We need a tracked debricking machine with a breaker and no cab, driven by radio. Steelworks and refractory crews would use it to knock slag and worn lining out of ladles and converters, so that nobody stands in front of a hot vessel. We'd build about 20 a year. It works in dust and radiant heat, with bay air up to 40 °C, and it can't trail a power cable. Electrics are 24 V, with a stop button on the machine as well as on the radio.

It has to get through a bay door 3.1 m wide and 3.8 m high, weigh under 20 t, climb a 20° ramp with everything pulled in, and walk at 3 km/h on the flat. The chisel point must reach 8.5 m from the slew centre. Ladles lie on their side with a mouth 1.5 m across, and the crew wants to work 2.8 m of depth in a straight line without moving the tracks, hitting the lining anywhere round the circle. It mustn't tip with the tool at full reach over the side and 150 kg of slag hanging on the point. Tools are 75 mm breakers that take 50 to 90 L/min at 15 MPa. They hang on two 65 mm pins at 330 mm centres, with 266 mm between the bracket's ears. A tool must stay on if oil pressure is lost.

Hoses get cooked in this job, so the ones out to the tool must be replaceable on site without craning the whole front end off. Our shop is a normal heavy-equipment works: machining, sheet work, welding, assembly and painting, with foundries, forges, moulders, gear cutters and electronics houses within reach. Hydraulic and engine suppliers deliver from their catalogues.

---

**What the ladle and the door ask for**

Positions are from the slew axis. I plan with these estimated masses: undercarriage 5.8 t, deck 6.8 t, lift arm 1.1 t, cradle 1.1 t, outer boom 1.4 t, inner boom 1.0 t, tool 0.6 t. That makes about 18 t. The worst static case is the boom run out over the side with 150 kg on the point.

**Getting in and not tipping**

1. *A straight telescope.* An excavator arm of two 4.25 m links also reaches 8.5 m. With its point 1.3 m inside the mouth, the forearm slopes at 35° and stands 1.3 × tan 35° = 0.9 m off centre at the rim. Only 0.75 m is free. A telescope of 3,200 mm stroke enters straight and puts the point at 9.75 m.

2. *The whole boom rolls, at its root.* A rolling wrist at the nose would move about 320 kg of ring and drive into the heat and 6.4 m beyond the tipping line. I put the ring between the boom and a pitching cradle. The tool then needs only one tilt, 11° up and 104° down from the boom's line.

3. *Track gauge 2,200 mm, shoes 560 mm.* With the arm at its lowest, where it reaches furthest, the front end overturns with 11.3 t·m about one chain's line. Undercarriage, deck and arm resist with 15.0 t·m, counting the deck as balanced on the slew axis: a factor of 1.33. A gauge of 1,800 would leave about 1.0. Two slabs of 2.1 t together, 2.3 m behind the axis, keep the deck's centre on the safe side.

**Force at each axis**

4. *Lift.* The front end needs about 210 kN·m at full reach. Two 110 mm cylinders at 25 MPa have their shortest lever, 0.83 m, with the arm lowest: 2 × 237 kN × 0.83 m = 393 kN·m.

5. *Pitch.* The load peaks near 110 kN·m. Two 125/70 cylinders pull with 421 kN. Their lever falls from 0.53 m with the boom level to 0.29 m right down, so 124 kN·m remains there. With the arm fully raised the boom still asks about 100 kN·m there, which leaves little for pressing the breaker upward.

6. *Roll and tilt.* With the tool square to the boom, tool and slag ask about 10 kN·m of the roll drive, which gives 16. Tilting asks about 8 kN·m; at 25 MPa its cylinder gives 30 with the tool in line and 15 with it right down.

7. *Slew.* A 112-tooth ring and 17-tooth pinion, both module 10, give 45 kN·m. The front end's 156 kN·m puts 4 × 156 / (24 × 0.8) = 33 kN on the worst of the 24 M20 screws in the deck, the smaller of the ring's two bolt circles. At 520 N·m each is preloaded to roughly 130 kN.

8. *Travel.* Each drive gives 24 kN·m on a 313 mm wheel radius, so both pull 153 kN. A 20° ramp takes 60 kN plus rolling drag.

**A long rod that must not buckle**

9. The telescope cylinder is 90/70. Run out, 3,468 mm of rod is free, and it buckles at 184 kN if hinged at the gland. At 30 MPa the piston would push with 191 kN. A relief in the rod's head limits it to 12 MPa: 12 × 6,362 mm² = 76 kN, a factor of 2.4. Drawing in keeps full pressure, with 62 kN rated against 17 kN of hanging weight. A 300 mm stop tube keeps piston and gland apart.

10. The inner boom has four 60 mm corner rails of 450 HB tube, joined by 12 mm S355 webs. Eight grooved rollers on eccentric shafts guide it, in two collars 1,070 mm apart. Run out, the front collar carries about 60 kN, and with the boom rolled by 45° a single roller takes it all. Each roller has two taper bearings with a static rating of 132 kN apiece. Sliding pads would wear in the grit and need shimming; here bronze pads only lead the tail in and then stand 4 mm clear.

**Holding the breaker without oil**

11. Two jaws take the 65 mm pins. A 60 mm hook draws the upper one home with a 6° wedge, which locks itself, and a ball lock pin lies behind the hook. A diverter on the nose feeds either the breaker or the lock, never both. It is turned with a spanner, so a tool change needs a person at the nose. A floor stand must bear the tool meanwhile. Its height, slope, saddles and footing have still to be worked out before release, for a tool of 0.6 t and for the push of a boom that is steered by eye; diverter and lock pin are worked with the engine stopped, and the hook is opened by radio only when that person is clear.

**Oil, air and signals**

12. A 110 kW diesel drives twin 112 cm³ pumps. Water and charge air are cooled by air ducted from the rear wall. The oil has a separate cooler on the counterweight, away from engine heat.

13. Six-way rotary unions serve the slew and roll axes, so both turn without end. At the pitch joint the hoses make a free loop in a rubber sleeve. Inside the boom two steel carriers of 166 mm bend radius follow the stroke.

14. Receiver and valve board sit in the deck's housing; the boom carries no electronics. The stop button and the receiver's stop contact are in series with the relay that feeds every solenoid. No axis has an encoder: the operator steers by eye.

**How it is made, at 20 a year**

- Frames, arm, cradle and booms: S355 plate, laser- or plasma-cut, folded where needed and welded. Twenty sets don't justify casting patterns, and plate lets ribs follow the load.
- Ball-ring seats: milled after welding, with pilots, and left bare.
- Pin bosses: turned, most of them with stock in the bore and bored in line after welding.
- Pins: 42CrMo4 bar, most of them induction hardened and ground. Three sizes, 80, 65 and 40 mm, serve most joints.
- Housings: folded DC01 sheet with clinch nuts. Tanks: folded S235.
- Counterweights: flame-cut slabs.
- Cut edges: broken by 0.5 mm on sheet and 1 mm on plate, by a note on the drawing of every cut part. Left as cut they would slice hands and hoses and shed their paint. The model draws them sharp.
- Bought: tracks, drives, ball rings, unions, cylinders, engine, pump, coolers, valve, breaker cell, hose carriers.

**Assembly and service**

1. Weld the track frame; fit rollers, idlers, drives and chains, then the centre union and slewing ring.
2. Lower the deck on the ring; add slew drive and counterweights.
3. Pin on lift cylinders, arm and pitch cylinders, then the cradle with its roll ring and drive.
4. Slide the inner boom into the outer, feed in the hose carriers, set the rollers and bolt on the tail.
5. Fit the lock bar described below, pass the boom through the cradle and bolt its flange; add the tail union, take the bar off, then add the breaker.
6. Fit the power pack, then housings and doors.

For service the tail union comes off and the boom's tail plate unbolts. Carriers, hoses and telescope cylinder come out backward while the inner boom stays in. The union's screws also hold the cylinder's rod, and without them, or without the pin at the cylinder's front end, which is reached with the boom run out, the inner boom is free to run on its rollers. A lock bar good for at least the 17 kN of hanging weight, with the boom in or run out, must go on before union or pin comes off. Where it is held on the outer boom, and what it catches on the inner one in both places, have still to be worked out before release; nobody loosens union or pin without it. The telescope pushes with 76 kN and could break a bar made for 17 kN, so nobody drives it with the bar on unless the pin is out.

**Check against the brief**

- Door, 3.1 m by 3.8 m: met, 2.76 m wide with the deck in line and 3.38 m high with the boom level.
- Under 20 t: 18 t estimated; to be weighed.
- Reach and straight depth: met, 9.75 m against 8.5 m and 3.2 m against 2.8 m.
- 1.5 m mouth: met; with the tool in line, nose and hoses stay within about 0.57 m of the boom's axis, where 0.75 m is free.
- All round the lining: met for reach, by endless roll with tilt. In a bore no wider than the mouth, the 2 m tool meets the wall at only about 20°; how well it breaks there is to be tested.
- No tipping: factor 1.33 on estimated masses; to be tested.
- Ramp: the drives suffice; grip to be tested.
- 3 km/h: met by the rated speed, 170°/s × 0.313 m = 3.3 km/h.
- Breaker and pins: met, with a cell for a 75 mm tool, 50 to 90 L/min and 15 MPa, on 65 mm pins at 330 mm centres with 266 mm between the ears.
- Tool held without oil: met by the 6° wedge and, should it slip, by the 25 mm lock pin that blocks the hook.
- Changing tools: missed until the floor stand is designed; the model below doesn't have it.
- Hoses on site: missed until the lock bar is designed; the model below doesn't have it. Access is there, to be tried on the first machine.
- No power cable, 24 V, two stops: met by the diesel, a 24 V supply and the two stop contacts in series.
- 40 °C, dust and radiant heat: to be tested.

Weak spots still open:

- The run-out telescope cylinder sags onto the inner boom's tail and needs that prop. Its bending under 76 kN, with 10 mm of play round it there, must be calculated before the cylinder is ordered.
- The hook has only 2 mm of end play, so a thick 60 mm plate can bind. Measure each one, and mill a thick one down to 60 mm.
- Breaker feed adds to the static loads on boom and rollers. Work out stress and fatigue with feed and blows before release, then strain-gauge the first machine.

design.py (build123d, millimetres) builds the pieces and their assembly, and ends with product, the parts list, where each made piece names the folder of its shop programs. Part 1 of 8:

FILE: design.py
"""Cabless crawler debricking machine: tracks, slewing deck, lift arm, pitching cradle, rolling telescopic boom, tilting breaker."""
import functools
import math
from collections import Counter

from build123d import *


# ================================================================ sizes

S355, S235, SHEET, ALLOY = "structural steel S355", "mild steel S235", "steel DC01", "alloy steel 42CrMo4"
C45, WEAR, STAINLESS, BRONZE = "steel C45", "wear steel 450 HB", "stainless steel 304", "phosphor bronze"
CREAM, WHITE, YELLOW = "#e9e1cd paint", "#eceff2 paint", "#dba400 paint"
DECK_GREY, TRACK_GREY, TOOL_GREY, RAM_GREY = "#a6b0b6 paint", "#34373b paint", "#59656f paint", "#8f9fa9 paint"
BLACK, GOLD, CAST_GREY = "#17181a paint", "#b39a5e paint", "#4a5057 paint"
CLEAR = {4: 4.5, 6: 6.6, 8: 9, 10: 11, 12: 13.5, 16: 17.5, 20: 22, 24: 26}  # clearance holes, ISO 273 medium
THREAD_PITCH = {4: 0.7, 6: 1, 8: 1.25, 10: 1.5, 12: 1.75, 16: 2, 20: 2.5, 24: 3}
CLINCH = {6: (8.7, 11, 4, 0.9), 8: (10.5, 12.7, 5.5, 1.4)}  # self-clinching nuts: hole, body, height, shank
NUT_HOLE, NIPPLE_THREAD, GREASE_WAY = CLINCH[6][0], (10, 1), 6  # grease nipples DIN 71412, M10 x 1
BOTH, FIT_UP, WELD_GAP = (-1, 1), 0.2, 1.5  # a welded boss in its hole, and a plate round a folded tube
PILOT_H, PILOT_PLAY = 5, 0.2  # the seats of both ball rings
DRAIN, PILOT_LINE, HOSE, BIG_HOSE, LANE, HOSE_BEND = 20, 12, 24, 28, 29, 130  # compact hoses with bores of 12, 6, 16 and 19; the largest may bend to a radius of 120

TRACK_ANGLE, ARM_ANGLE, BOOM_ANGLE, ROLL_ANGLE, TOOL_ANGLE = 3, 20, 0.8, 4, 1
LIFT_RANGE, PITCH_RANGE, TILT_RANGE, LOCK_RANGE, STROKE, BLOW = (-3, 35), (-76, 12), (-105, 10), (0, 40), 3200, 70

# Tracks
GAUGE, SHOE_WIDTH, LINKS, LINK_PITCH, SPROCKET_TEETH = 2200, 560, 34, 203, 19
LINK_RAIL, LINK_FOOT, LINK_Y, CHAIN_BUSH, SHOE_PLATE, GROUSER = 45, 60, (45, 85), 59, 12, 25
PIN_HEIGHT = LINK_FOOT + SHOE_PLATE + GROUSER
WHEEL_RADIUS = LINK_PITCH / 2 / math.sin(2 * math.pi / SPROCKET_TEETH)
WHEEL_Z, SPROCKET_X, CARRIER_Z, CARRIER_D = PIN_HEIGHT + WHEEL_RADIUS, 1245, 677, 130
ROLLER_D, ROLLER_XS, ROLLER_BOLT = 150, range(-710, 791, 300), (52, 147)
BEAM_X, BEAM_HALF, BEAM_Z, BEAM_WALL, BEAM_BEND, STRIP_Y, STRIP_T = (-825, 960), 180, (260, 545), 10, 24, (120, 195), 20
BULKHEAD_T, NOSE_X, NOSE_TOP, IDLER_BLOCK, RECOIL_SEAT_X = 20, -1390, 530, 100, -200
IDLER_RAIL_WIDTH, IDLER_RAIL_T = 75, 40
ACCESS, ACCESS_BOLTS, STEP_XS, STEP_Z = (-65, 385), ((-60, 55), (60, -55)), (-570, 600), 445
BRACKET_Y, BRACKET_T, DRIVE_PILOT, DRIVE_BOLT_R, HUB_D, HUB_PILOT, HUB_BOLT_R, SPROCKET_T, POST_Y, CARRIER_T = 95, 40, 270, 165, 360, 384, 214, 40, 120, 25
FRAME_FLOOR, FRAME_TOP, FRAME_T, FRAME_WAIST, FRAME_KNEE, FRAME_REACH = 350, 700, 15, (520, 400), 500, 760
PEDESTAL_R, PEDESTAL_WALL, PEDESTAL_BORE, RING_Z, FLANGE_T, FLANGE_R = 470, 20, 860, 900, 35, 540
HOSE_Z, HOSE_WINDOW, HOSE_WINDOW_AT, RING_WEB_ANGLE = 520, (16, 130), 24.5, 36  # a window's angle and height
BEAM_BOX_X, BEAM_FLOOR_Z, BEAM_FLOOR_T, SPROCKET_SLOT, GUSSET_ZS, MOTOR_SEAT_R = 530, 312, 12, (65, 32), (255, 520), 225

# Slew ring and its drive
MODULE, SLEW_TEETH, PINION_TEETH, SLEW_RING_H, SLEW_SPLIT, SLEW_OUTER_BOLT_R, SLEW_INNER_BOLT_R = 10, 112, 17, 100, 460, 505, 400
SLEW_DRIVE_X, SLEW_DRIVE_BOLT_R, UNION_BOLT_R, UNION_TOP = -MODULE * (SLEW_TEETH + PINION_TEETH) / 2, 150, 115, 1170
SLEW_BORE, SEAT_BORE, SLEW_PILOT, SLEW_EAR, SLEW_GREASE = 720, 690, 200, 125, (-SLEW_INNER_BOLT_R, 0)
DRUM_R, DRUM_T, DRUM_Z, DRUM_GAP, TRAY_T, MESH_GREASE = 580, 4, 886, 13.4, 5, (-620, 935)
RAIN_HOLE, PEDESTAL_DRAIN_R, BAY_DRAIN = 40, 190, (1250, 0)

# Deck
FLOOR_Z, FLOOR_T, DECK_Z, PLATFORM_T, SKIRT_T = 1020, 25, 1245, 12, 8
FLOOR_TOP = FLOOR_Z + FLOOR_T
DECK_NOSE, DECK_TAIL, DECK_HALF, FLOOR_HALF, BAY_HALF, TAIL_X = -1240, 2140, 1280, 620, 450, 2450
SKIRT_FRONT, OUTRIGGER_XS, NOSE_BOX_Y = {-1: -850, 1: -940}, (-200, 590, 1560), (-476, -595)
CORNER_GUARD, CORNER_GUARD_Z, NOSE_RIB_Y, NOSE_RIB_Z, RING_SKIRT_HOLE = (375, 10), (1030, 1230), 245, (1065, 1285), (-1065, 1000)
LUG_T, INNER_LUG_Y, OUTER_LUG_Y, RAM_Y, BOSS_PROUD = 25, 257, 378, 330, 20
BOSS_FACE = OUTER_LUG_Y + LUG_T + BOSS_PROUD
LIFT_FOOT, ARM_FOOT, LASH_EYE, SHACKLE_HOLE = (-1115, 1265), (1010, 1440), (-1170, 1375), 28.5
WEIGHT_T, WEIGHT_CHEEK_T, WEIGHT_BOLT_YS, HANGER_YS = (200, 150), 30, (-1050, -750, -360, 360, 750, 1050), (-900, -300, 300, 900)

# Pins: three sizes serve most of the joints
BIG_PIN, TOOL_PIN, LATCH_PIN, PIN_PLAY, EYE_WIDTH = 80, 65, 40, 0.3, 90
KEEPER_T, KEEPER_REACH, KEEPER_SCREW, BIG_BOSS, LUG_BOSS, TOOL_BOSS, BIG_BUSH, TOOL_BUSH, BUSH_FLANGE = 12, 112, 20, 145, 130, 110, 95, 80, 6
BUSH_PRESS, GREASE_AT, EYE_BUSH_WALL, EYE_BUSH_PRESS, EYE_GROOVE, PIN_OUTLET, NIPPLE_HOLE = 0.098, 45, 5, 0.06, 22, 6, 14

# Lift arm, from its foot
ARM_LENGTH, ARM_HALF, ARM_WALL, ARM_COVER, ARM_TUBE, ARM_TUBE_HALF, ARM_BOSS = 2320, 235, 15, 12, 200, 250, 110
ARM_BACK = ((0, 101), (-900, 190), (-1800, 153), (-ARM_LENGTH, 101))
LIFT_EYE, PITCH_FOOT, LOCK_SCREW_AT = (-1135, 45), (-560, 350), 21
CROSS_TUBE, CROSS_SPIGOT, ROOT_GAP = (140, 108), 15, 4
RAM_BORE, PITCH_BORE, TELESCOPE_BORE, RAM_WALL, RAM_ROD, RAM_CAP, RAM_PISTON, RAM_GLAND = 110, 125, 90, 9, 70, 125, 70, 90
STOP_TUBE, PITCH_NECK = 160, 205  # behind a pitch cylinder's gland, and behind its rod's eye
HOSE_GUIDE, GUIDE_T, GUIDE_BORE, GUIDE_HOLE, HOOP_XS = (-1490, -150, 80), 20, 104, 116, (-400, -1030)  # x, y and height over the arm's back
HOSE_LOOP, RUB_TUBE, RUB_X = ((-2055, 200, 110), (-1700, 200, 90)), (16, 10), (-2230, -1930)  # the free loop's far corners, likewise
GUARD_HEIGHT, GUARD_LEG_XS, GUARD_LENGTH = 225, (140, 800), 960

# Cradle, from the face of the boom's flange on the roll axis
CRADLE_PIN, PITCH_EYE = (545, -675), (865, -238)
ROLL_TEETH, ROLL_BOLT_R, ROLL_BOLTS, ROLL_INNER_BOLT_R, ROLL_SPLIT, ROLL_BORE = 88, 400, 24, 305, 351, 530
BOOM_FLANGE_T, BOOM_FLANGE_R, RING_PLATE_X, RING_PLATE_T, SPACER_T, FACE_T, FACE_HALF = 25, 435, 115, 25, 60, 30, 300
FACE_X = RING_PLATE_X + RING_PLATE_T + SPACER_T
ROLL_DRIVE_Y, ROLL_DRIVE_BOLT_R, ROLL_PILOT, ROLL_GREASE = MODULE * (ROLL_TEETH + PINION_TEETH) / 2, 125, 196, (372, 0)
SHROUD_R, SHROUD_T, SHROUD_X, SHROUD_GAP, SHROUD_SCREW_ANGLES = 460, 6, -14, 23, (45, 110, 180, 215, 305)
SHROUD_GREASE, GREASE_LINE_AT = (188, 50), (270, 65)  # angle, and x
RING_PLATE_R = SHROUD_R - SHROUD_T - 0.5
CHEEK_FRONT, SHACKLE_EYE, HOSE_EYE, BRIDGE_Z = 345, (365, 345), (350, 350), 280
TRAY_X, TRAY_NOTCH, TRAY_HALF, TRAY_Z, RUNG_XS, RUNG_WIDTH, STAY_T = (620, 2700), (2455, 2525), 150, 300, range(900, 2671, 295), 50, 20
WRAP_Y, WRAP_D, WRAP_BEND, RISE_BEND, BUNDLE_R = -475, 120, 170, 160, 35
WRAP_PATH, WRAP_RIBS, RIB_PITCH, CLIP_RIBS = ((385, WRAP_Y, 85), (660, WRAP_Y, -285), (832, WRAP_Y, -578)), 13, 56, (1.5, 10.5)

# Boom
TUBE_HALF, TUBE_FLAT, TUBE_WALL, TUBE_BEND, TUBE_X = 195, 115, 10, 24, (-2450, 2875)
TUBE_CORNER = (TUBE_HALF + TUBE_FLAT) / math.sqrt(2)
COLLAR_XS, COLLAR_GAP, COLLAR_T, COLLAR_HALF, COLLAR_CORNER = (-2350, -1280), 160, 20, 285, 345
RIB_T, RIB_OFFSET, DOUBLER_T, TAIL_T = 12, 38, 10, 20
TAIL_FRAME_T, TAIL_COVER_T, TAIL_WINDOW, TAIL_COVER_BOLT, TAIL_HOSE_Z, TAIL_HOSE_HOLE = 25, 30, ((140, 93), (55, 178)), ((167, 60), (125, 147)), 148, 46
TAIL_FACE = TUBE_X[1] + TAIL_FRAME_T
RAIL_AT, RAIL_D, WEB_T, INNER_X, NOSE_T, NOSE_HALF = 124, 60, 12, (-2548, 2500), 30, 205
WHEEL_THROAT, WHEEL_WIDTH, WHEEL_WINDOW, HOUSING_GAP, HOUSING_T, ECCENTRIC = 55, 58, (124, 64), 41, 15, 3
GROOVE_R, GROOVE_LIP, ECCENTRIC_FLANGE, ECCENTRIC_THREAD = RAIL_D / 2 + 0.3, 22, (86, 12), (36, 2)  # the thread's length and pitch
WHEEL_AT = RAIL_AT * math.sqrt(2) + RAIL_D / 2 + WHEEL_THROAT
BEARING, JOURNALS, ECCENTRIC_BOLT_R, ECCENTRIC_SWING = (40, 80, 32), (48, 30), 34, 25  # taper roller bearing 33208
CUP_WIDTH, WHEEL_RIB, WHEEL_RIB_BORE, BEARING_SEAL_T = 25, 5, 70, 0.5
BEARING_FACE = WHEEL_RIB / 2 + BEARING[2] + BEARING_SEAL_T
SHAFT_SEAT, WHEEL_SEAT = BEARING[0] - 0.02, BEARING[1] - 0.04  # g6 under the standing ring, P7 round the turning one
PAD_SIZE, PAD_CORNER, PAD_PLAY, PAD_SCREWS = (56, 50, 30), 4, 4, ((-14, 174), (14, 174))
TILT_FOOT, TELESCOPE_FOOT, TAIL_BOLT_R, TAIL_COLLAR, COLLAR_PLAY = (-1575, -5), (-1230, 0), 100, 140, 10
ROD_EYE, ROD_EYE_R, ROD_BALL, ROD_PORT = (2808, 0), 62, (60, 80, 44), (-115, 42)  # GE 60: bore, sphere and width
ROD_HEAD_X, TELESCOPE_STOP_TUBE = -220, (80, 300)  # the tube's outside and length
RELIEF_MPA, RELIEF_X, RELIEF_THREAD, RELIEF_NOSE = 12, -165, (27, 16), (23, 34, 48)  # M27 x 2 and its length; the nose's diameter, start and end
LOOP_LANE, LOOP_R, LOOP_H, LOOP_BAND, LOOP_LINK, GLIDE_T = (43, 102), 166, 36, 2, 62, 3  # the hose carriers in the boom
DUCT_X, DUCT_LANE, DUCT_HEIGHT, TROUGH_T, TROUGH_DEPTH, TROUGH_PLAY = -650, (6, 90), 45, 4, 45, 1
TROUGH_Y = LOOP_LANE[0] - GLIDE_T - TROUGH_PLAY - TROUGH_T
LOOP_X, LOOP_END, WEB_NOTCH = INNER_X[1] + 56, 80, (INNER_X[1] - 330, INNER_X[1] - 80)
PIPE_CLAMP, CLAMP_SPAN, CLAMP_PAD_T = (30, 50, 18), 33, 20  # DIN 3015-1, group 3: width, length and half the height
PIPE_D, PIPE_WALL, PIPE_Y, PIPE_Z, PIPE_BEND, PIPE_JOINT, PIPE_END = 25, 3, TUBE_HALF + CLAMP_PAD_T + PIPE_CLAMP[2], 47, 50, -250, 2540
PIPE_DROPS, CLAMP_XS = {1: -755, -1: -650}, {1: (-418, 976, 2240), -1: (-490, 900, 2324)}
BLOCK_X, WEB_HATCH_X, HAND_HOLE, HAND_HOLE_HALF, OIL_WAY = -1040, -1830, (-40, 170), 56, 19
UNION_PORT_XS, UNION_NECK_X, LOCK_ARM_X = (3090, 3150, 3210, 3270), 3020, 3080

# Tool head, from the tilt pin
TILT_PIN, FORK_Y, FORK_RIB_ZS, COUPLER_Y, COUPLER_TUBE = (-2840, -190), 155, (70, -95), 105, 120
COUPLER_HALF = COUPLER_Y + LUG_T
TILT_EYE, HOOK_PIN, HOOK_TAIL, LOCK_FOOT, HOOK_T = (150, 212), (-123, 386), (-35, 335), (-158, -3), 60
WEDGE_ANGLE, TAKE_UP, JAW_ANGLES = 6, 6, (-90, 187)  # the hook's wedge, and the degrees that it can close further as it wears
SAFETY_AT, SAFETY_PIN, SAFETY_GRIP, SAFETY_TIP = (-205, 404), 25, 200, 22
BREAKER_AT, BRACKET_PIN_X, BRACKET_CENTRES, CAP_T, EAR_Y, EAR_T = (-470, 145), 193, 330, 25, 133, 20
JAWS = [(BREAKER_AT[0] + BRACKET_PIN_X, BREAKER_AT[1] + s * BRACKET_CENTRES / 2) for s in BOTH]

# Breaker, from its flange
CELL, CHISEL_D, CHISEL_X, RETAINER, RETAINER_D = 165, 75, (-1540, -740), (-850, 44), 35
CELL_X, TIE_AT, VALVE_Z, KEY_X, RETAINER_DEPTH = (-1040, -620, -225, -55), 58, -90, -738, 150
CHISEL_HEAD, SHOULDER_X = 62, -774  # the struck end, and the back of its 45 degree shoulder
CASE_KEY, KEY_CORNER, KEY_PLAY, GAS_VALVE_X, GAS_WINDOW, CHISEL_GREASE_X = (60, 84, 20), 8, 0.2, -115, 90, -925
CASE_X, CASE_HALF, CASE_T, CASE_RIM, CASE_STRIP, CASE_FLANGE_T, CUP_H = -875, 160, 20, 130, 12, 20, 30
CROSS_BOLTS = [(x, s * 107) for x in (-803, -673, -185) for s in BOTH]
CASE_BOLT_Y, CASE_BOLT_ZS, CASE_RIB_Z, PORT_X = 135, (-140, -50, 50, 140), 107, -400

# Housings: inner wall, front, roof, the roof's edge and the crease of each
WALL_T, WALL_BEND, HOUSING_BACK, SILL_T = 3, 4, 2262, 6
HOUSING = {-1: dict(inner=640, front=-840, inset=25, roof=2400, edge=1135, crease=2275), 1: dict(inner=800, front=-920, inset=0, roof=2340, edge=1170, crease=2225)}
LIP, POST_WIDTH, POST_DEPTH, POST_T, POST_XS, DOOR_WIDTH, DOOR_GAP = 40, 140, 32, 4, (185, 1185, 2185), 850, 5
HINGE_SPAN, HINGE_SCREW, LATCH_INSET, COVER_BACK, COVER_SCREW_ZS = 566, (20, 40), 125, 155, (1275, 1545, 1820, 2100)
FOOT_BOLT_XS, HATCH_X, HATCH_Y, HATCH_H = (-630, 50, 960, 1620, 2070), (110, 2250), (-1085, -690), 50
HATCH_SCREWS = [(x, y) for x in (160, 840, 1520, 2200) for y in (HATCH_Y[0] - 24, HATCH_Y[1] + 24)]
SERVICE_COVER, CABINET_Z = ((-630, 1625), (460, 380)), (1840, 1930)
FILLER, FILTER, FILTER_HEAD, ROOF_Y, EXHAUST_X, CLEANER_X, CLEANER_Z = -670, -236, 168, -850, 400, 1220, 2690
TAILPIPE_KNEE, TAILPIPE_RISE, TAILPIPE_LENGTH, TAILPIPE_SLANT, TAILPIPE = 2490, 18, 195, 50, (115, 90, 5)  # bend radius, outside, wall
INTAKE_X, INTAKE_KNEE, INTAKE_LEAN, INTAKE_PIPE = 1125, 2503, 32, (120, 76, 3)
CLEANER_FEET, CLEANER_BRACKET = (130, 260), (25, 140, 70)  # the bracket's overhang, half width and height
BEACON, ALARM = (1070, 900), (-745, 1430)
STOP_BUTTON, AERIAL, PIN_HOLE = (1210, 1490), (200, 1100), 100

# Power pack and controls
OIL_TANK, FUEL_TANK, TANK_T, TANK_FOOT = ((-750, -110), (-1210, -690), 2280), ((1100, 2040), (830, 1210), 2000), 4, 10
FUEL_DRAIN, DRAIN_ACCESS = (1300, 1020), 70
TANK_FLANGE, FILTER_BOWL, RETURN_HOSE, SUCTION_HOSE, SUCTION_Z, RETURN_Z, FILTER_ELBOW = (240, 154, 16), 150, 64, 122, 1380, 2356, 110  # the hoses have bores of 51 and 102
HOUSING_PILOT, HOUSING_PCD, FLYWHEEL_PILOT, FLYWHEEL_PCD, FLYWHEEL_FACE = 409.58, 428.62, 352.42, 333.38, 39.6  # SAE J617 No. 3 housing, SAE J620 No. 11.5 flywheel
COOLER, CORE_Z, FAN_Y, FAN_Z, FAN_D, SHROUD_BORE, SHROUD_DEPTH, SHROUD_RING = (200, 280, 1040), (90, 965), 12, 200, 524, 548, 140, 235  # the cooler's depth, half width and height first
OIL_COOLER_AT, OIL_COOLER, OIL_CORE_Z, OIL_FAN_D, OIL_COOLER_FEET, RETURN_HOLE = (2300, -220), (100, 380, 790), (190, 750), 350, ((-85, 125), (-300, 300)), (10, 1505)
CRANK, ENGINE_X, MOUNTS, MOUNT_H = (-945, 1620), 640, [(x, y) for x in (760, 1420) for y in (-220, 220)], 50
MOUNT_D, MOUNT_NECK, MOUNT_TUBE, REBOUND_H, SNUBBER_T, MANIFOLD, TURBO = 80, 50, 30, 25, 8, (155, 385), (190, 250)
COOLER_X, VALVE_AT, VALVE_BOLTS, HOOD_X, HOOD_Z = 1860, (1750, 0), [(x, y) for x in (-230, 230) for y in (-150, 150)], (1480, 2110), 1560
BATTERY_XS, BATTERY_Y, BATTERY, ISOLATOR_AT = (-590, -40), 1020, (510, 220, 220), (600, 1130)
SHELF_Z, SHELF_BACK, BOX_AT, BOX, BOARD, BOARD_LIFT, RECEIVER_AT = 1880, 60, (-560, 1020), (300, 240, 110), (220, 130), 14, (-130, 900)


# ================================================================ frames

XZ, YZ = Location(Plane.XZ), Location(Plane.YZ)
TRACKS = Rot(0, 0, TRACK_ANGLE)
TRACK = {s: TRACKS * Pos(0, s * GAUGE / 2, 0) for s in BOTH}
DECK = Location()
ARM = Pos(ARM_FOOT[0], 0, ARM_FOOT[1]) * Rot(0, ARM_ANGLE, 0)
CRADLE = ARM * Pos(-ARM_LENGTH, 0, 0) * Rot(0, BOOM_ANGLE - ARM_ANGLE, 0) * Pos(-CRADLE_PIN[0], 0, -CRADLE_PIN[1])
BOOM = CRADLE * Rot(ROLL_ANGLE, 0, 0)
TOOL = BOOM * Pos(TILT_PIN[0], 0, TILT_PIN[1]) * Rot(0, TOOL_ANGLE, 0)
BREAKER = TOOL * Pos(BREAKER_AT[0], 0, BREAKER_AT[1])
ENGINE = Pos(ENGINE_X, *CRANK)
FACES = [BOOM * Rot(90 * k, 0, 0) for k in range(4)]
CORNERS = [face * Rot(45, 0, 0) for face in FACES]


def spot(frame, x, y=0, z=0):
    return (frame * Pos(x, y, z)).position


def way(frame, *direction):
    return spot(frame, *direction) - frame.position


def pivot(frame, point, y=0):
    """A point of a side view, at this distance from the middle plane."""
    return frame * Pos(point[0], y, point[1])


def facing(point, z_dir, x_dir=None):
    return Location(Plane(origin=point, x_dir=x_dir or ((0, 1, 0) if abs(z_dir[0]) > 0.9 else (1, 0, 0)), z_dir=z_dir))


def outward(frame, point, y, side=None):
    """On a pin's axis, with z pointing away from the middle plane, or to that side."""
    return pivot(frame, point, y) * Rot(-90 * (side or math.copysign(1, y)), 0, 0)


def flank(frame, side, inner, t):
    """The place of a plate drawn in side view, whose inner face is this far from the middle plane."""
    return frame * Pos(0, inner + t if side > 0 else -inner, 0) * XZ


def flanks(frame, inner, t):
    return [flank(frame, s, inner, t) for s in BOTH]


def across(frame, x):
    """The place of a plate drawn in front view, or of a round piece along x."""
    return frame * Pos(x, 0, 0) * YZ


def aimed(foot, eye):
    """The frames of a cylinder's two eyes, with x along it and y along its pins."""
    x_dir = (eye.position - foot.position).normalized()
    return [Location(Plane(origin=end.position, x_dir=x_dir, z_dir=x_dir.cross(way(foot, 0, 1, 0)))) for end in (foot, eye)]


def ram_lengths(foot, hinge, eye, angles):
    lengths = [((hinge * Rot(0, a, 0) * hinge.inverse() * eye).position - foot.position).length for a in (0, *angles)]
    return lengths[0], min(lengths), max(lengths)


def ring_of(radius, count, start=0):
    return [(radius * math.cos(a), radius * math.sin(a)) for a in (math.radians(start + 360 * k / count) for k in range(count))]


def grid(xs, ys):
    return [(x, y) for x in xs for y in ys]


def on(frame, points, z=0, flip=False):
    """Places on a face, for screws: heads toward its +z, or its -z."""
    return [frame * Pos(x, y, z) * Rot(180 * flip, 0, 0) for x, y in points]


LIFT_RAMS = [aimed(pivot(DECK, LIFT_FOOT, s * RAM_Y), pivot(ARM, LIFT_EYE, s * RAM_Y)) for s in BOTH]
PITCH_RAMS = [aimed(pivot(ARM, PITCH_FOOT, s * RAM_Y), pivot(CRADLE, PITCH_EYE, s * RAM_Y)) for s in BOTH]
TILT_RAM, LOCK_RAM = aimed(pivot(BOOM, TILT_FOOT), pivot(TOOL, TILT_EYE)), aimed(pivot(TOOL, LOCK_FOOT), pivot(TOOL, HOOK_TAIL))
LIFT_LENGTHS = ram_lengths(pivot(DECK, LIFT_FOOT), ARM, pivot(ARM, LIFT_EYE), LIFT_RANGE)
PITCH_LENGTHS = ram_lengths(pivot(ARM, PITCH_FOOT), pivot(CRADLE, CRADLE_PIN), pivot(CRADLE, PITCH_EYE), PITCH_RANGE)
TILT_LENGTHS = ram_lengths(pivot(BOOM, TILT_FOOT), TOOL, pivot(TOOL, TILT_EYE), TILT_RANGE)
LOCK_LENGTHS, LOCK_TRAVEL = (ram_lengths(pivot(TOOL, LOCK_FOOT), pivot(TOOL, HOOK_PIN), pivot(TOOL, HOOK_TAIL), ends) for ends in (LOCK_RANGE, (-TAKE_UP, LOCK_RANGE[1])))


# ================================================================ outlines and features

def chained(turns):
    """A face through corners, each one point or the three points of an arc."""
    edges = [Edge.make_three_point_arc(*t) for t in turns if len(t) == 3]
    edges += [Edge.make_line(a[-1], b[0]) for a, b in zip(turns, turns[1:] + turns[:1]) if (a[-1] - b[0]).length > 1e-6]
    return Face(Wire(edges))


def rounded(*corners):
    """An outline through corners (x, y), or (x, y, radius) where they are rounded."""
    points, turns = [Vector(*c[:2]) for c in corners], []
    for k, (corner, p) in enumerate(zip(corners, points)):
        a, b = (points[k - 1] - p).normalized(), (points[(k + 1) % len(points)] - p).normalized()
        half = math.radians(a.get_angle(b)) / 2
        r = corner[2] if len(corner) > 2 else 0
        turns.append([p + a * (r / math.tan(half)), p + (a + b).normalized() * (r / math.sin(half) - r), p + b * (r / math.tan(half))] if r else [p])
    return chained(turns)


def around(*circles):
    """An outline that runs counter-clockwise through points (x, y) and round lobes (x, y, radius); a negative radius is a hollow."""
    circles = [(Vector(*c[:2]), c[2] if len(c) > 2 else 0) for c in circles]
    normals = [math.atan2((b - a).Y, (b - a).X) - math.acos((r - s) / (b - a).length) for (a, r), (b, s) in zip(circles, circles[1:] + circles[:1])]
    turns = []
    for k, (centre, r) in enumerate(circles):
        span = (normals[k] - normals[k - 1]) % math.tau if r > 0 else -((normals[k - 1] - normals[k]) % math.tau)
        turns.append([centre + Vector(math.cos(a), math.sin(a)) * r for a in (normals[k - 1] + span * f for f in (0, 0.5, 1))] if r else [centre])
    return chained(turns)


def strip(points, t, r):
    """The section of a sheet folded along this centre line, with bends of inside radius r."""
    points = [Vector(*p) for p in points]
    heads = [(b - a).normalized() for a, b in zip(points, points[1:])]
    lefts = [Vector(-h.Y, h.X) for h in heads]

    def face_line(s):
        bends = [(*tuple(p + (m + n) * (s * t / 2 / (1 + m.dot(n))))[:2], r + t * (s * m.cross(n).Z < 0)) for p, m, n in zip(points[1:], lefts, lefts[1:])]
        return [tuple(points[0] + lefts[0] * s * t / 2)[:2], *bends, tuple(points[-1] + lefts[-1] * s * t / 2)[:2]]
    return rounded(*face_line(-1), *face_line(1)[::-1])


def panel(x0, x1, y0, y1, r=0):
    return rounded((x0, y0, r), (x1, y0, r), (x1, y1, r), (x0, y1, r))


def octagon(half, flat, r=0):
    return rounded(*[(c * x - s * y, s * x + c * y, r) for c, s in ((1, 0), (0, 1), (-1, 0), (0, -1)) for x, y in ((half, flat), (flat, half))])


def gear(teeth, backlash=0.8):
    """Involute teeth of 20 degrees, the first on +x."""
    pitch_r = MODULE * teeth / 2
    base, root, tip = pitch_r * math.cos(math.radians(20)), pitch_r - 1.25 * MODULE, pitch_r + MODULE
    involute = lambda r: math.tan(math.acos(base / r)) - math.acos(base / r)
    half = lambda r: (math.pi * MODULE - backlash) / 4 / pitch_r + involute(pitch_r) - involute(max(r, base))
    turns, radii = [], (max(base, root), pitch_r, tip)
    for k in range(teeth):
        at = lambda r, s: Vector(r, 0).rotate(Axis.Z, 360 * k / teeth + s * math.degrees(half(r)))
        turns += [[at(root, -1)], [at(r, -1) for r in radii], [at(r, 1) for r in radii[::-1]], [at(root, 1)]]
    return chained(turns)


def holes(points, d):
    """Round holes in the sketch that is open."""
    with Locations(*points):
        Circle(d / 2, mode=Mode.SUBTRACT)


def rod(d, start, end, mode=Mode.ADD):
    """A round boss or bore from point to point, in the part that is open."""
    run = Vector(end) - Vector(start)
    add(Solid.make_cylinder(d / 2, run.length, Plane(origin=start, z_dir=run)), mode=mode)


def bores(points, d, z0, z1, plane=Plane.XY):
    add([Solid.make_cylinder(d / 2, abs(z1 - z0), Plane(plane.from_local_coords((x, y, min(z0, z1))), plane.x_dir, plane.z_dir)) for x, y in points], mode=Mode.SUBTRACT)


def slab(face, z0, z1, plane=Plane.XY, mode=Mode.ADD):
    """An outline extruded between two heights over a plane, in the part that is open."""
    add(Solid.extrude(face.moved(Location(plane.offset(z0))), plane.z_dir * (z1 - z0)), mode=mode)


def block(x0, x1, y0, y1, z0, z1, r=0, mode=Mode.ADD):
    slab(panel(x0, x1, y0, y1, r), z0, z1, mode=mode)


def spun(*profile, plane=Plane.XY, mode=Mode.ADD):
    """A half section (radius, height) revolved about a plane's z axis, in the part that is open."""
    add(Solid.revolve(rounded(*profile).moved(XZ), 360, Axis.Z).moved(Location(plane)), mode=mode)


def hexagon(flats):
    return rounded(*ring_of(flats / math.sqrt(3), 6))


def bent_path(points, r):
    """Straights through these points, joined by bends of radius r."""
    points, edges, here = [Vector(p) for p in points], [], Vector(points[0])
    for before, p, after in zip(points, points[1:], points[2:]):
        a, b = (before - p).normalized(), (after - p).normalized()
        half = math.radians(a.get_angle(b)) / 2
        arc = [p + a * (r / math.tan(half)), p + (a + b).normalized() * (r / math.sin(half) - r), p + b * (r / math.tan(half))]
        edges += [Edge.make_line(here, arc[0]), Edge.make_three_point_arc(*arc)]
        here = arc[2]
    return Wire([*edges, Edge.make_line(here, points[-1])])


def bent_tube(points, r, d, wall=None):
    path = bent_path(points, r)
    with BuildPart() as part:
        with BuildSketch(Plane(origin=points[0], z_dir=Vector(points[1]) - Vector(points[0]))):
            Circle(d / 2)
            if wall:
                Circle(d / 2 - wall, mode=Mode.SUBTRACT)
        sweep(path=path)
    return part.part


def sleeve(outside, bore, length, edge=0):
    """A boss, bush or length of tube, standing on z = 0."""
    with BuildPart() as part:
        with BuildSketch():
            Circle(outside / 2)
            Circle(bore / 2, mode=Mode.SUBTRACT)
        extrude(amount=length)
        if edge:
            chamfer(part.edges().filter_by(GeomType.CIRCLE), edge)
    return part.part


def cut_plate(face, t, *drilled, windows=()):
    """A flat piece: its outline, less round holes (points, diameter) and windows."""
    with BuildPart() as part:
        with BuildSketch():
            add(face)
            for points, d in drilled:
                holes(points, d)
            for window in windows:
                add(window, mode=Mode.SUBTRACT)
        extrude(amount=t)
    return part.part


def slot(centre, length, width, angle=0):
    reach = Vector((length - width) / 2, 0).rotate(Axis.Z, angle)
    return around(*[(centre[0] + s * reach.X, centre[1] + s * reach.Y, width / 2) for s in BOTH])


def arc_slot(centre, start, sweep, width):
    """A slot that runs counter-clockwise about a centre."""
    arm, r = Vector(*start) - Vector(*centre), width / 2
    at = lambda angle, out, ahead=0: Vector(*centre) + (arm + arm.normalized() * out + Vector(-arm.Y, arm.X).normalized() * ahead).rotate(Axis.Z, angle)
    return chained([[at(0, -r), at(0, 0, -r), at(0, r)], [at(a, r) for a in (0, sweep / 2, sweep)], [at(sweep, r), at(sweep, 0, r), at(sweep, -r)], [at(a, -r) for a in (sweep, sweep / 2, 0)]])


def disc(d):
    return Face(Wire.make_circle(d / 2))


def sector(inner, outer, start, end):
    """A length of ring between two angles."""
    arc = lambda r: [Vector(r, 0).rotate(Axis.Z, a) for a in (start, (start + end) / 2, end)]
    return chained([arc(outer), arc(inner)[::-1]])


def ring_seat(plate, pilot, reach, face, way):
    """A ball ring's seat, faced into a plate from its pilot out or in to this radius; the pilot has a lead-in."""
    r, floor = pilot / 2, face + way * PILOT_H
    with BuildPart() as part:
        add(plate)
        spun((r - math.copysign(1, reach - r), face), (r, face + way), (r, floor), (reach, floor), (reach, face), mode=Mode.SUBTRACT)
    return part.part


def tapped(d, points, z0, z1, plane=Plane.XY, pitch=None):
    """The tapped holes of a bought unit, from their mouth inward."""
    return [{"male": False, "d": d, "pitch": pitch or THREAD_PITCH[d], "from": list(plane.from_local_coords((x, y, z0))), "to": list(plane.from_local_coords((x, y, z1)))} for x, y in points]


def tail_of(point, angle):
    """Where the tail of a pin's keeper is screwed down."""
    return point[0] + KEEPER_REACH * math.cos(math.radians(angle)), point[1] + KEEPER_REACH * math.sin(math.radians(angle))


ORIGIN = [(0, 0)]
PIECES = {}


def listed(entry):
    """Enters a piece in the parts list under its function's name, and builds it once."""
    def register(function):
        folder = function.__name__.removeprefix("make_")
        name = folder.replace("_", " ").capitalize()
        PIECES[name] = entry if "bought" in entry else {"folder": folder, **entry}

        @functools.cache
        @functools.wraps(function)
        def build():
            part = function()
            part.label = name
            return part
        return build
    return register


def made(material, finish, **more):
    return listed({"material": material, "finish": finish, **more})


def bought(name, finish=None, kg=None, **more):
    return listed({"bought": name, **({"finish": finish} if finish else {}), **({"grams": round(kg * 1000), "material": "steel"} if kg else {}), **more})


# ================================================================ standard fasteners

# Screws in tapped holes go in with thread-locker; through bolts have lock nuts.
HEX_HEADS = {6: (10, 4, 5.2), 8: (13, 5.3, 6.8), 10: (16, 6.4, 8.4), 12: (18, 7.5, 10.8), 16: (24, 10, 14.8), 20: (30, 12.5, 18), 24: (36, 15, 21.5), 30: (46, 18.7, 21)}  # flats, head, nut
SOCKET_HEADS = {4: (7, 3), 6: (10, 5), 8: (13, 6), 10: (16, 8), 12: (18, 10), 16: (24, 14), 20: (30, 17)}  # head, key


def hex_bolt(d, length):
    with BuildPart() as part:
        slab(hexagon(HEX_HEADS[d][0]), 0, HEX_HEADS[d][1])
        rod(d, (0, 0, 0), (0, 0, -length))
    return part.part


def cap_screw(d, length):
    with BuildPart() as part:
        rod(SOCKET_HEADS[d][0], (0, 0, 0), (0, 0, d))
        rod(d, (0, 0, 0), (0, 0, -length))
        slab(hexagon(SOCKET_HEADS[d][1]), d / 2, d, mode=Mode.SUBTRACT)
    return part.part


def lock_nut(d):
    flats, _, height = HEX_HEADS[d]
    with BuildPart() as part:
        slab(hexagon(flats), 0, height)
        spun((0, height), (0.47 * flats, height), (0.4 * flats, height + 0.3 * d), (0, height + 0.3 * d))
        bores(ORIGIN, d, 0, 2 * height)
    return part.part


def clinch_nut(d):
    hole, body, height, shank = CLINCH[d]
    with BuildPart() as part:
        spun((d / 2, -shank), (hole / 2, -shank), (hole / 2, 0), (body / 2, 0), (body / 2, height), (d / 2, height))
    return part.part


# ================================================================ track frame

BEAM_INNER = GAUGE / 2 - BEAM_HALF
LEG_RUN = Vector(FRAME_REACH - FRAME_WAIST[0], BEAM_INNER - FRAME_WAIST[1])
LEG_SLOPE = (FRAME_TOP - FRAME_T - BEAM_Z[1]) / (BEAM_INNER + 45 - FRAME_KNEE)
ROLLER_BOLTS = [(x + s * ROLLER_BOLT[0], 0) for x in ROLLER_XS for s in BOTH]
DRIVE_BOLTS, HUB_BOLTS, CARRIER_BOLTS = ring_of(DRIVE_BOLT_R, 16, 11.25), ring_of(HUB_BOLT_R, 18, 10), [(-38, 0), (38, 0)]
SLEW_OUTER_BOLTS, UNION_BOLTS = ring_of(SLEW_OUTER_BOLT_R, 30), ring_of(UNION_BOLT_R, 4, 45)
SLEW_INNER_BOLTS = [(x * SLEW_INNER_BOLT_R * math.cos(a), y * SLEW_INNER_BOLT_R * math.sin(a)) for a in map(math.radians, (6, 18, 30, 57, 70, 83)) for x, y in grid(BOTH, BOTH)]


@made(S355, TRACK_GREY)
def make_track_beam():
    y, top = BEAM_HALF - BEAM_WALL / 2, BEAM_Z[1] - BEAM_WALL / 2
    length, access = BEAM_X[1] - BEAM_X[0], (ACCESS[1], ACCESS[0] - BEAM_X[0])
    with BuildPart() as part:
        with BuildSketch():
            add(strip([(-y, BEAM_Z[0]), (-y, top), (y, top), (y, BEAM_Z[0])], BEAM_WALL, BEAM_BEND))
        extrude(amount=length)
        bores([access], 110, -BEAM_HALF, BEAM_HALF, Plane.YZ)  # to the grease valve
        bores([(access[0] + z, access[1] + x) for x, z in ACCESS_BOLTS], 10, -BEAM_HALF, BEAM_HALF, Plane.YZ)
        block(-SPROCKET_SLOT[1], SPROCKET_SLOT[1], top - BEAM_WALL, top + BEAM_WALL, length - SPROCKET_SLOT[0], length, mode=Mode.SUBTRACT)
    return part.part


@made(S355, TRACK_GREY)
def make_roller_strip():
    return cut_plate(panel(*BEAM_X, STRIP_Y[0] - ROLLER_BOLT[1], STRIP_Y[1] - ROLLER_BOLT[1]), STRIP_T, (ROLLER_BOLTS, 16))


@made(S355, TRACK_GREY)
def make_recoil_seat():
    half, top = BEAM_HALF - BEAM_WALL, BEAM_Z[1] - BEAM_WALL - WHEEL_Z
    return cut_plate(rounded((-half, -100), (half, -100), (half, top, BEAM_BEND + 4), (-half, top, BEAM_BEND + 4)), BULKHEAD_T, windows=[panel(-25.2, 25.2, -25.2, 25.2, 3)])


@made(S355, TRACK_GREY)
def make_recoil_rib():
    return cut_plate(panel(0, 80, BEAM_WALL - BEAM_HALF, BEAM_HALF - BEAM_WALL), BULKHEAD_T)


@made(S355, TRACK_GREY)
def make_beam_bulkhead():
    """Closes the beam's front; it rises on the inboard side."""
    outline = rounded((-115, 105, 10), (115, 105, 10), (205, 235, 20), (205, 680, 35), (130, 680, 35), (20, 570, 30), (-205, 570, 35), (-205, 235, 20))
    return cut_plate(outline, BULKHEAD_T, ([(0, WHEEL_Z)], 215), windows=[panel(-100, 100, 90, 165, 10)])


@made(S355, TRACK_GREY)
def make_beam_end():
    return cut_plate(rounded((SPROCKET_SLOT[1], 225), (200, 225, 15), (200, 560, 35), (SPROCKET_SLOT[1], 560)), BRACKET_T)


BEAM_BOX_Z, SLOT_X = (BEAM_FLOOR_Z + BEAM_FLOOR_T, BEAM_Z[1] - BEAM_WALL), BEAM_X[1] - SPROCKET_SLOT[0]


@made(S355, TRACK_GREY)
def make_beam_web():
    """Carries the drive bracket on into the beam, in line with it."""
    return cut_plate(panel(BEAM_BOX_X, BEAM_X[1], *BEAM_BOX_Z), BRACKET_T)


@made(S355, TRACK_GREY)
def make_beam_diaphragm():
    (low, high), wall = BEAM_BOX_Z, BEAM_WALL - BEAM_HALF
    return cut_plate(rounded((wall, low), (BRACKET_Y, low), (BRACKET_Y, high), (wall, high, BEAM_BEND + 4)), BEAM_FLOOR_T)


@made(S355, TRACK_GREY)
def make_beam_floor():
    """Closes the beam's rear end to a box, above the last roller."""
    half, gap = BEAM_HALF - BEAM_WALL, SPROCKET_SLOT[1]
    return cut_plate(panel(BEAM_BOX_X, BEAM_X[1], -half, half), BEAM_FLOOR_T, windows=[panel(SLOT_X, BEAM_X[1] + 20, -gap, gap, 10)])


def idler_cheek():
    y = BEAM_HALF - BEAM_WALL / 2
    with BuildPart() as part:
        with BuildSketch():
            add(strip([(100, NOSE_TOP), (y, NOSE_TOP), (y, 235), (112, 105)], BEAM_WALL, BEAM_BEND))
        extrude(amount=BEAM_X[0] - BULKHEAD_T - NOSE_X)
        slab(slot((WHEEL_Z - 8, 135), 72, 36, 90), y - BEAM_WALL, y + BEAM_WALL, Plane.YZ, Mode.SUBTRACT)
    return part.part


@made(S355, TRACK_GREY)
def make_right_idler_cheek():
    return idler_cheek()


@made(S355, TRACK_GREY)
def make_left_idler_cheek():
    with BuildPart() as part:
        add(idler_cheek())
        mirror(about=Plane.YZ, mode=Mode.REPLACE)
    return part.part


@made(S355, TRACK_GREY)
def make_idler_rail():
    """Two of them make a cheek a girder that bears the idler's side thrust in a skid turn."""
    return cut_plate(panel(NOSE_X + 20, BEAM_X[0] - BULKHEAD_T, -IDLER_RAIL_WIDTH / 2, IDLER_RAIL_WIDTH / 2), IDLER_RAIL_T)


@made(S355, TRACK_GREY)
def make_rail_backing():
    """Carries an idler rail on behind the bulkhead, to the recoil seat."""
    half = IDLER_RAIL_WIDTH / 2
    return cut_plate(rounded((BEAM_X[0], -half), (RECOIL_SEAT_X, 0), (RECOIL_SEAT_X, half), (BEAM_X[0], half)), IDLER_RAIL_T)

@made(S355, TRACK_GREY)
def make_drive_bracket():
    """The motor's pilot takes the chain's pull; the bolts, on bare faces, take its torque."""
    x = BEAM_X[1] + BRACKET_T - SPROCKET_X
    return cut_plate(around((x, -170), (0, 0, MOTOR_SEAT_R), (x, 145)), BRACKET_T, (ORIGIN, DRIVE_PILOT + PILOT_PLAY / 2), (DRIVE_BOLTS, CLEAR[16]))


@made(S355, TRACK_GREY)
def make_bracket_gusset():
    return cut_plate(rounded((0, 0), (100, 0), (100, 10), (12, 58), (0, 58)), FRAME_T)


@made(S355, TRACK_GREY)
def make_carrier_post():
    rise = CARRIER_Z - BEAM_Z[1]
    return cut_plate(around((-95, -rise), (95, -rise), (20, 0, 50), (-20, 0, 50)), CARRIER_T, (CARRIER_BOLTS, CLEAR[16]))


@made(S355, TRACK_GREY)
def make_chain_guard():
    return cut_plate(rounded((-210, 0), (-210, -60, 20), (-110, -150, 40), (110, -150, 40), (210, -60, 20), (210, 0)), 12, ([(0, -65)], 80))


@made(S235, TRACK_GREY)
def make_track_step():
    with BuildPart() as part:
        with BuildSketch():
            add(strip([(-130, 0), (-130, 80), (130, 80), (130, 0)], 6, 10))
        extrude(amount=50)
    return part.part


@made(S235, TRACK_GREY)
def make_access_cover():
    return cut_plate(panel(-95, 95, -78, 78, 22), 5, (ACCESS_BOLTS, CLEAR[10]))


@made(S355, TRACK_GREY)
def make_frame_floor():
    quarter = [(FRAME_WAIST[0] + 30, FRAME_WAIST[1], 200), (FRAME_REACH + 35, BEAM_INNER)]
    half = [*[(x, -y, *r) for x, y, *r in quarter[::-1]], *quarter]
    return cut_plate(rounded(*half, *[(-x, -y, *r) for x, y, *r in half]), 20, (ORIGIN, 460))


def frame_roof(y):
    """Height of the underside of the frame's top plate."""
    return FRAME_TOP - FRAME_T - LEG_SLOPE * max(y - FRAME_KNEE, 0)


@made(S355, TRACK_GREY)
def make_frame_web():
    return cut_plate(panel(-FRAME_WAIST[1], FRAME_WAIST[1], FRAME_FLOOR + 20, frame_roof(0)), FRAME_T, windows=[slot((s * 200, HOSE_Z), 170, 110) for s in BOTH])


@made(S355, TRACK_GREY)
def make_leg_web():
    """Runs from a corner of the frame's waist to a beam, its outer face on that line."""
    lean, length = LEG_RUN.Y / LEG_RUN.length, LEG_RUN.length - FRAME_T * LEG_RUN.X / LEG_RUN.Y
    shift = FRAME_WAIST[1] + FRAME_T * LEG_RUN.X / LEG_RUN.length
    corners = [(0, FRAME_FLOOR + 20), (length, FRAME_FLOOR + 20), (length, frame_roof(BEAM_INNER)), ((FRAME_KNEE - shift) / lean, frame_roof(0), 60), (0, frame_roof(0))]
    return cut_plate(rounded(*corners), FRAME_T)


@made(S355, TRACK_GREY)
def make_frame_ring():
    """Stands under the pedestal's wall, between the frame's floor and its top."""
    (angle, height), foot = HOSE_WINDOW, FRAME_FLOOR + 20
    with BuildPart() as part:
        add(sleeve(2 * PEDESTAL_R, 2 * (PEDESTAL_R - PEDESTAL_WALL), frame_roof(0) - foot))
        for s in BOTH:
            window = sector(PEDESTAL_R - 2 * PEDESTAL_WALL, PEDESTAL_R + PEDESTAL_WALL, s * HOSE_WINDOW_AT - angle / 2, s * HOSE_WINDOW_AT + angle / 2)
            slab(window, HOSE_Z - foot - height / 2, HOSE_Z - foot + height / 2, mode=Mode.SUBTRACT)
    return part.part


@made(S355, TRACK_GREY)
def make_ring_web():
    """Leads the ring's load to the root of a leg."""
    return cut_plate(panel(PEDESTAL_R, (FRAME_WAIST[0] - FRAME_T) / math.cos(math.radians(RING_WEB_ANGLE)), FRAME_FLOOR + 20, frame_roof(0)), FRAME_T)


@made(S355, TRACK_GREY)
def make_frame_top():
    slope, tip = math.atan(LEG_SLOPE), BEAM_INNER + 45
    knee = (FRAME_KNEE + FRAME_T / 2 * math.tan(slope / 2), FRAME_TOP - FRAME_T / 2)
    end = (tip + FRAME_T / 2 * math.sin(slope), BEAM_Z[1] + FRAME_T / 2 * math.cos(slope))
    span, waist, reach = math.dist(knee, end), FRAME_WAIST[0] + 85, FRAME_REACH + 45
    with BuildPart() as part:
        with BuildSketch(Plane.YZ):
            add(strip([(-end[0], end[1]), (-knee[0], knee[1]), knee, end], FRAME_T, 45))
        extrude(amount=reach, both=True)
        for s, e in grid(BOTH, BOTH):
            wing = Plane(origin=(0, s * knee[0], knee[1]), x_dir=(s, 0, 0), z_dir=(0, s * math.sin(slope), math.cos(slope)))
            slab(rounded((e * waist, -60), (e * waist, 30), (e * reach, span), (e * (reach + 10), span), (e * (reach + 10), -60)), -40, 40, wing, Mode.SUBTRACT)
            slab(panel(0, e * 97, span - 20, span + 10), -40, 40, wing, Mode.SUBTRACT)  # round the carrier post
            block(e * waist, e * (reach + 10), 0, s * (knee[0] - 20), FRAME_TOP - 30, FRAME_TOP + 5, mode=Mode.SUBTRACT)
        bores(ORIGIN, 186, FRAME_TOP - FRAME_T, FRAME_TOP)
        bores(UNION_BOLTS, 12, FRAME_TOP - FRAME_T, FRAME_TOP)
        bores(ring_of(PEDESTAL_DRAIN_R, 2), RAIN_HOLE, FRAME_TOP - FRAME_T, FRAME_TOP)  # rain leaves the pedestal here
    return part.part


@made(S355, TRACK_GREY)
def make_pedestal():
    return sleeve(2 * PEDESTAL_R, 2 * (PEDESTAL_R - PEDESTAL_WALL), RING_Z - FLANGE_T - FRAME_TOP)


@made(S355, TRACK_GREY)
def make_pedestal_flange():
    t = FLANGE_T + PILOT_H
    return ring_seat(cut_plate(disc(2 * FLANGE_R), t, (ORIGIN, PEDESTAL_BORE), (SLEW_OUTER_BOLTS, CLEAR[20])), 2 * SLEW_SPLIT + 2 - PILOT_PLAY, FLANGE_R + 1, t, -1)


@made(S235, TRACK_GREY)
def make_gear_tray():
    """A quarter of the floor under the slewing ring's teeth; the deck's drum turns round it."""
    return cut_plate(sector(FLANGE_R, DRUM_R - DRUM_T - 3, -45, 45), TRAY_T)


# ================================================================ running gear

def chain_path(idler_x):
    """The line of the chain's pins in side view: along the ground, round the idler, over the upper roller and round the sprocket."""
    top = CARRIER_Z + CARRIER_D / 2 + LINK_RAIL + 0.15
    rise = [math.atan2(top - WHEEL_Z, abs(x)) - math.asin(WHEEL_RADIUS / math.hypot(top - WHEEL_Z, x)) for x in (idler_x, SPROCKET_X)]
    wheel = lambda x, a0, a1: [(x + WHEEL_RADIUS * math.cos(a), WHEEL_Z + WHEEL_RADIUS * math.sin(a)) for a in (a0 + (a1 - a0) * k / 180 for k in range(181))]
    return [(0, top), *wheel(idler_x, math.pi / 2 + rise[0], 1.5 * math.pi), *wheel(SPROCKET_X, -math.pi / 2, math.pi / 2 - rise[1]), (0, top), (-500, top)]


def chain_pins(idler_x):
    path, pins, k = chain_path(idler_x), [], 0
    pins.append(path[0])
    while len(pins) <= LINKS:
        while math.dist(path[k + 1], pins[-1]) < LINK_PITCH:
            k += 1
        (ax, az), (bx, bz), (px, pz) = path[k], path[k + 1], pins[-1]
        run = math.dist(path[k], path[k + 1])
        along, off = ((px - ax) * (bx - ax) + (pz - az) * (bz - az)) / run, ((px - ax) * (bz - az) - (pz - az) * (bx - ax)) / run
        f = (along + math.sqrt(LINK_PITCH ** 2 - off ** 2)) / run
        pins.append((ax + f * (bx - ax), az + f * (bz - az)))
    return pins


def taut_idler():
    """The grease cylinder pushes the idler out until the chain closes."""
    x = -SPROCKET_X
    for _ in range(8):
        x -= -chain_pins(x)[-1][0] / 2
    return x


IDLER_X = taut_idler()
CHAIN_PINS = chain_pins(IDLER_X)[:LINKS]
LINK_PLACES = [Pos(*a) * Rot(0, 0, math.degrees(math.atan2(b[1] - a[1], b[0] - a[0]))) for a, b in zip(CHAIN_PINS, CHAIN_PINS[1:] + CHAIN_PINS[:1])]
SPROCKET_PHASE = math.degrees(math.atan2(max(CHAIN_PINS)[1] - WHEEL_Z, max(CHAIN_PINS)[0] - SPROCKET_X))
IDLER_R = round(math.sqrt(WHEEL_RADIUS ** 2 - LINK_PITCH ** 2 / 4) - LINK_RAIL - 0.05, 1)
CHAIN, IDLER, RECOIL = "track chain 203 pitch, 34 links with 560 triple-grouser shoes", "front idler 500 with slide blocks and yoke", "recoil unit with grease cylinder, 90 kN"
LOWER_ROLLER, UPPER_ROLLER = "sealed lower track roller 150", "sealed upper track roller 130"
TRAVEL = "travel drive: two-speed piston motor 169 cm3, planetary reducer 43:1, plate brake"


SHOE_BOLTS, SHOE_BOLT, BOLT_GRIP = grid((57, 131), [s * sum(LINK_Y) / 2 for s in BOTH]), 20, 26
SHOE_LIP, LIP_SWEEP, LIP_ROOT = (48, 59), 40, 30
LINK_SOLES = [Plane(place * Pos(0, -LINK_FOOT) * XZ) for place in LINK_PLACES]


@bought(CHAIN, "blackened steel", 430, threads=[t for sole in LINK_SOLES for t in tapped(SHOE_BOLT, SHOE_BOLTS, 0, -BOLT_GRIP - 2, sole)])
def make_track_chain():
    link = around((0, 0, LINK_RAIL), (25, -LINK_FOOT), (LINK_PITCH - 25, -LINK_FOOT), (LINK_PITCH, 0, LINK_RAIL))
    windows = [panel(x - 19, x + 19, BOLT_GRIP + 2 - LINK_FOOT, 12) for x, _ in SHOE_BOLTS[::2]]
    with BuildPart() as part:
        with BuildSketch() as rail:
            add([link.moved(place) for place in LINK_PLACES])
            add([window.moved(place) for place in LINK_PLACES for window in windows], mode=Mode.SUBTRACT)
        add([Solid.extrude(rail.face().moved(Pos(0, 0, z)), (0, 0, LINK_Y[1] - LINK_Y[0])) for z in (LINK_Y[0], -LINK_Y[1])]
            + [Solid.make_cylinder(CHAIN_BUSH / 2, 2 * LINK_Y[1] + 12, Plane((x, z, -LINK_Y[1] - 6))) for x, z in CHAIN_PINS])
        add([Solid.make_cylinder(SHOE_BOLT / 2, BOLT_GRIP + 4, Plane(sole.from_local_coords((*p, -BOLT_GRIP - 3)), z_dir=sole.z_dir)) for sole in LINK_SOLES for p in SHOE_BOLTS], mode=Mode.SUBTRACT)
    return part.part


@bought(CHAIN, "#26272a paint", 16.4, threads=[{**t, "male": True} for t in tapped(SHOE_BOLT, SHOE_BOLTS, LINK_FOOT, LINK_FOOT - BOLT_GRIP, Plane.XZ)])
def make_track_shoe():
    """Beside the links, a lip curves round the pin and under the next shoe, so that no gap opens round the wheels."""
    face, tip = -LINK_FOOT - SHOE_PLATE, -PIN_HEIGHT
    inner, outer = ([Vector(0, -r).rotate(Axis.Z, -LIP_SWEEP * k) for k in (0, 0.5, 1)] for r in SHOE_LIP)
    lip = chained([inner, outer[::-1], [Vector(1, -LINK_FOOT)], [Vector(LIP_ROOT, -LINK_FOOT)]])
    grousers = [corner for x in (20, 94, 168) for corner in ((x - 11, face), (x - 6, tip), (x + 6, tip), (x + 11, face))]
    with BuildPart() as part:
        with BuildSketch():
            add(rounded((1, -LINK_FOOT), (1, face), *grousers, (LINK_PITCH - 1, face), (LINK_PITCH - 1, -LINK_FOOT)))
        extrude(amount=SHOE_WIDTH / 2, both=True)
        for s in BOTH:
            slab(lip, s * (LINK_Y[1] + 10), s * SHOE_WIDTH / 2)
        add([Solid.extrude(hexagon(30).moved(XZ).moved(Pos(x, face, z)), (0, -13, 0)) for x, z in SHOE_BOLTS])
        for x, z in SHOE_BOLTS:
            rod(SHOE_BOLT, (x, -LINK_FOOT, z), (x, BOLT_GRIP - LINK_FOOT, z))
    return part.part


@bought("sprocket 19 teeth for 203 pitch", "blackened steel", 45, threads=tapped(16, HUB_BOLTS, SPROCKET_T / 2, -SPROCKET_T / 2))
def make_sprocket():
    with BuildPart() as part:
        with BuildSketch():
            Circle(WHEEL_RADIUS + 16)
            with PolarLocations(WHEEL_RADIUS, SPROCKET_TEETH):
                add(around((0, 0, CHAIN_BUSH / 2 + 0.04), (30, -48), (30, 48)), mode=Mode.SUBTRACT)
            holes(ORIGIN, HUB_PILOT + 0.2)
            holes(HUB_BOLTS, 16)
        extrude(amount=SPROCKET_T / 2, both=True)
    return part.part


@bought(TRAVEL, TRACK_GREY, 150)
def make_travel_hub():
    """Along z from the chain's middle plane, outboard."""
    r, pilot, face = HUB_D / 2, HUB_PILOT / 2, SPROCKET_T / 2
    with BuildPart() as part:
        spun((0, 130), (120, 130), (120, 30 - BRACKET_Y), (pilot - 2, 30 - BRACKET_Y), (pilot, -face), (pilot, face), (236, face), (236, face + 22), (r, face + 22), (r, 190), (r - 3, 192), (r, 194), (r, 212, 6), (0, 212))
        bores(HUB_BOLTS, CLEAR[16], face, face + 22)
        bores([(0, 0), (0, 95)], 26, 206, 212)  # oil plugs
    return part.part


@bought(TRAVEL, TRACK_GREY, 110, threads=tapped(16, DRIVE_BOLTS, -BRACKET_Y, 28 - BRACKET_Y))
def make_travel_motor():
    seat, pilot = -BRACKET_Y, DRIVE_PILOT / 2
    with BuildPart() as part:
        spun((0, 129.5), (119.8, 129.5), (119.8, seat + 28), (190, seat + 28), (190, seat), (pilot, seat), (pilot, seat - 22), (125, seat - 32), (115, -215), (0, -215))
        block(-95, 95, -80, 80, -290, -215, 15)  # brake valve with the ports
        bores(DRIVE_BOLTS, 16, seat, seat + 28)
    return part.part


@bought(IDLER, "blackened steel", 120)
def make_idler_wheel():
    half = [(35.1, 90), (70, 90), (80, 25), (205, 25), (215, LINK_Y[1]), (IDLER_R, LINK_Y[1]), (IDLER_R, LINK_Y[0] - 0.2), (IDLER_R + 12, LINK_Y[0] - 0.2), (IDLER_R + 24, 38)]
    with BuildPart() as part:
        spun(*[(r, -z) for r, z in half], *half[::-1])
    return part.part


@bought(IDLER, TRACK_GREY, 32)
def make_idler_yoke():
    half = IDLER_BLOCK / 2 - 0.5
    with BuildPart() as part:
        for s in BOTH:
            block(-80, 110, s * 91, s * (BEAM_HALF - BEAM_WALL - 0.5), -half, half)
            block(110, 330, s * 91, s * 116, -40, 40)
        block(290, 340, -116, 116, -45, 45)
        rod(70, (0, -91, 0), (0, 91, 0))
    return part.part


RECOIL_FRONT, RECOIL_SPRING = IDLER_X + 340, (-800, -330)


@bought(RECOIL, CAST_GREY, 45)
def make_track_adjuster():
    """Along z from the yoke: piston rod, spring seats, grease cylinder and its valve."""
    front, back, seat = (x - RECOIL_FRONT for x in (*RECOIL_SPRING, RECOIL_SEAT_X))
    with BuildPart() as part:
        spun((0, 0), (35, 0), (35, front - 25), (95, front - 25), (95, front), (48, front), (48, back), (95, back), (95, back + 25), (45, back + 25), (45, seat), (9, seat), (9, seat + 90), (0, seat + 90))
        block(-25, 25, -25, 25, seat, seat + 50, 5)
    return part.part


@bought(RECOIL, "#b3281e paint", 36)
def make_recoil_coil():
    length, wire, turns = RECOIL_SPRING[1] - RECOIL_SPRING[0], 40, 8
    with BuildPart() as part:
        with BuildLine():
            coil = Helix((length - wire) / turns, length - wire, 72, center=(0, 0, wire / 2))
        with BuildSketch(Plane(origin=coil @ 0, z_dir=coil % 0)):
            Circle(wire / 2)
        sweep(is_frenet=True)
    return part.part


ROLLER_Z, ROLLER_BOLT_GRID = PIN_HEIGHT + LINK_RAIL + ROLLER_D / 2, grid((-ROLLER_BOLT[0], ROLLER_BOLT[0]), (-ROLLER_BOLT[1], ROLLER_BOLT[1]))


@bought(LOWER_ROLLER, "blackened steel", 24)
def make_lower_roller():
    half = [(25.1, 116), (90, 116), (90, 100), (ROLLER_D / 2, 95), (ROLLER_D / 2, 40), (60, 30)]
    with BuildPart() as part:
        spun(*[(r, -z) for r, z in half], *half[::-1])
    return part.part
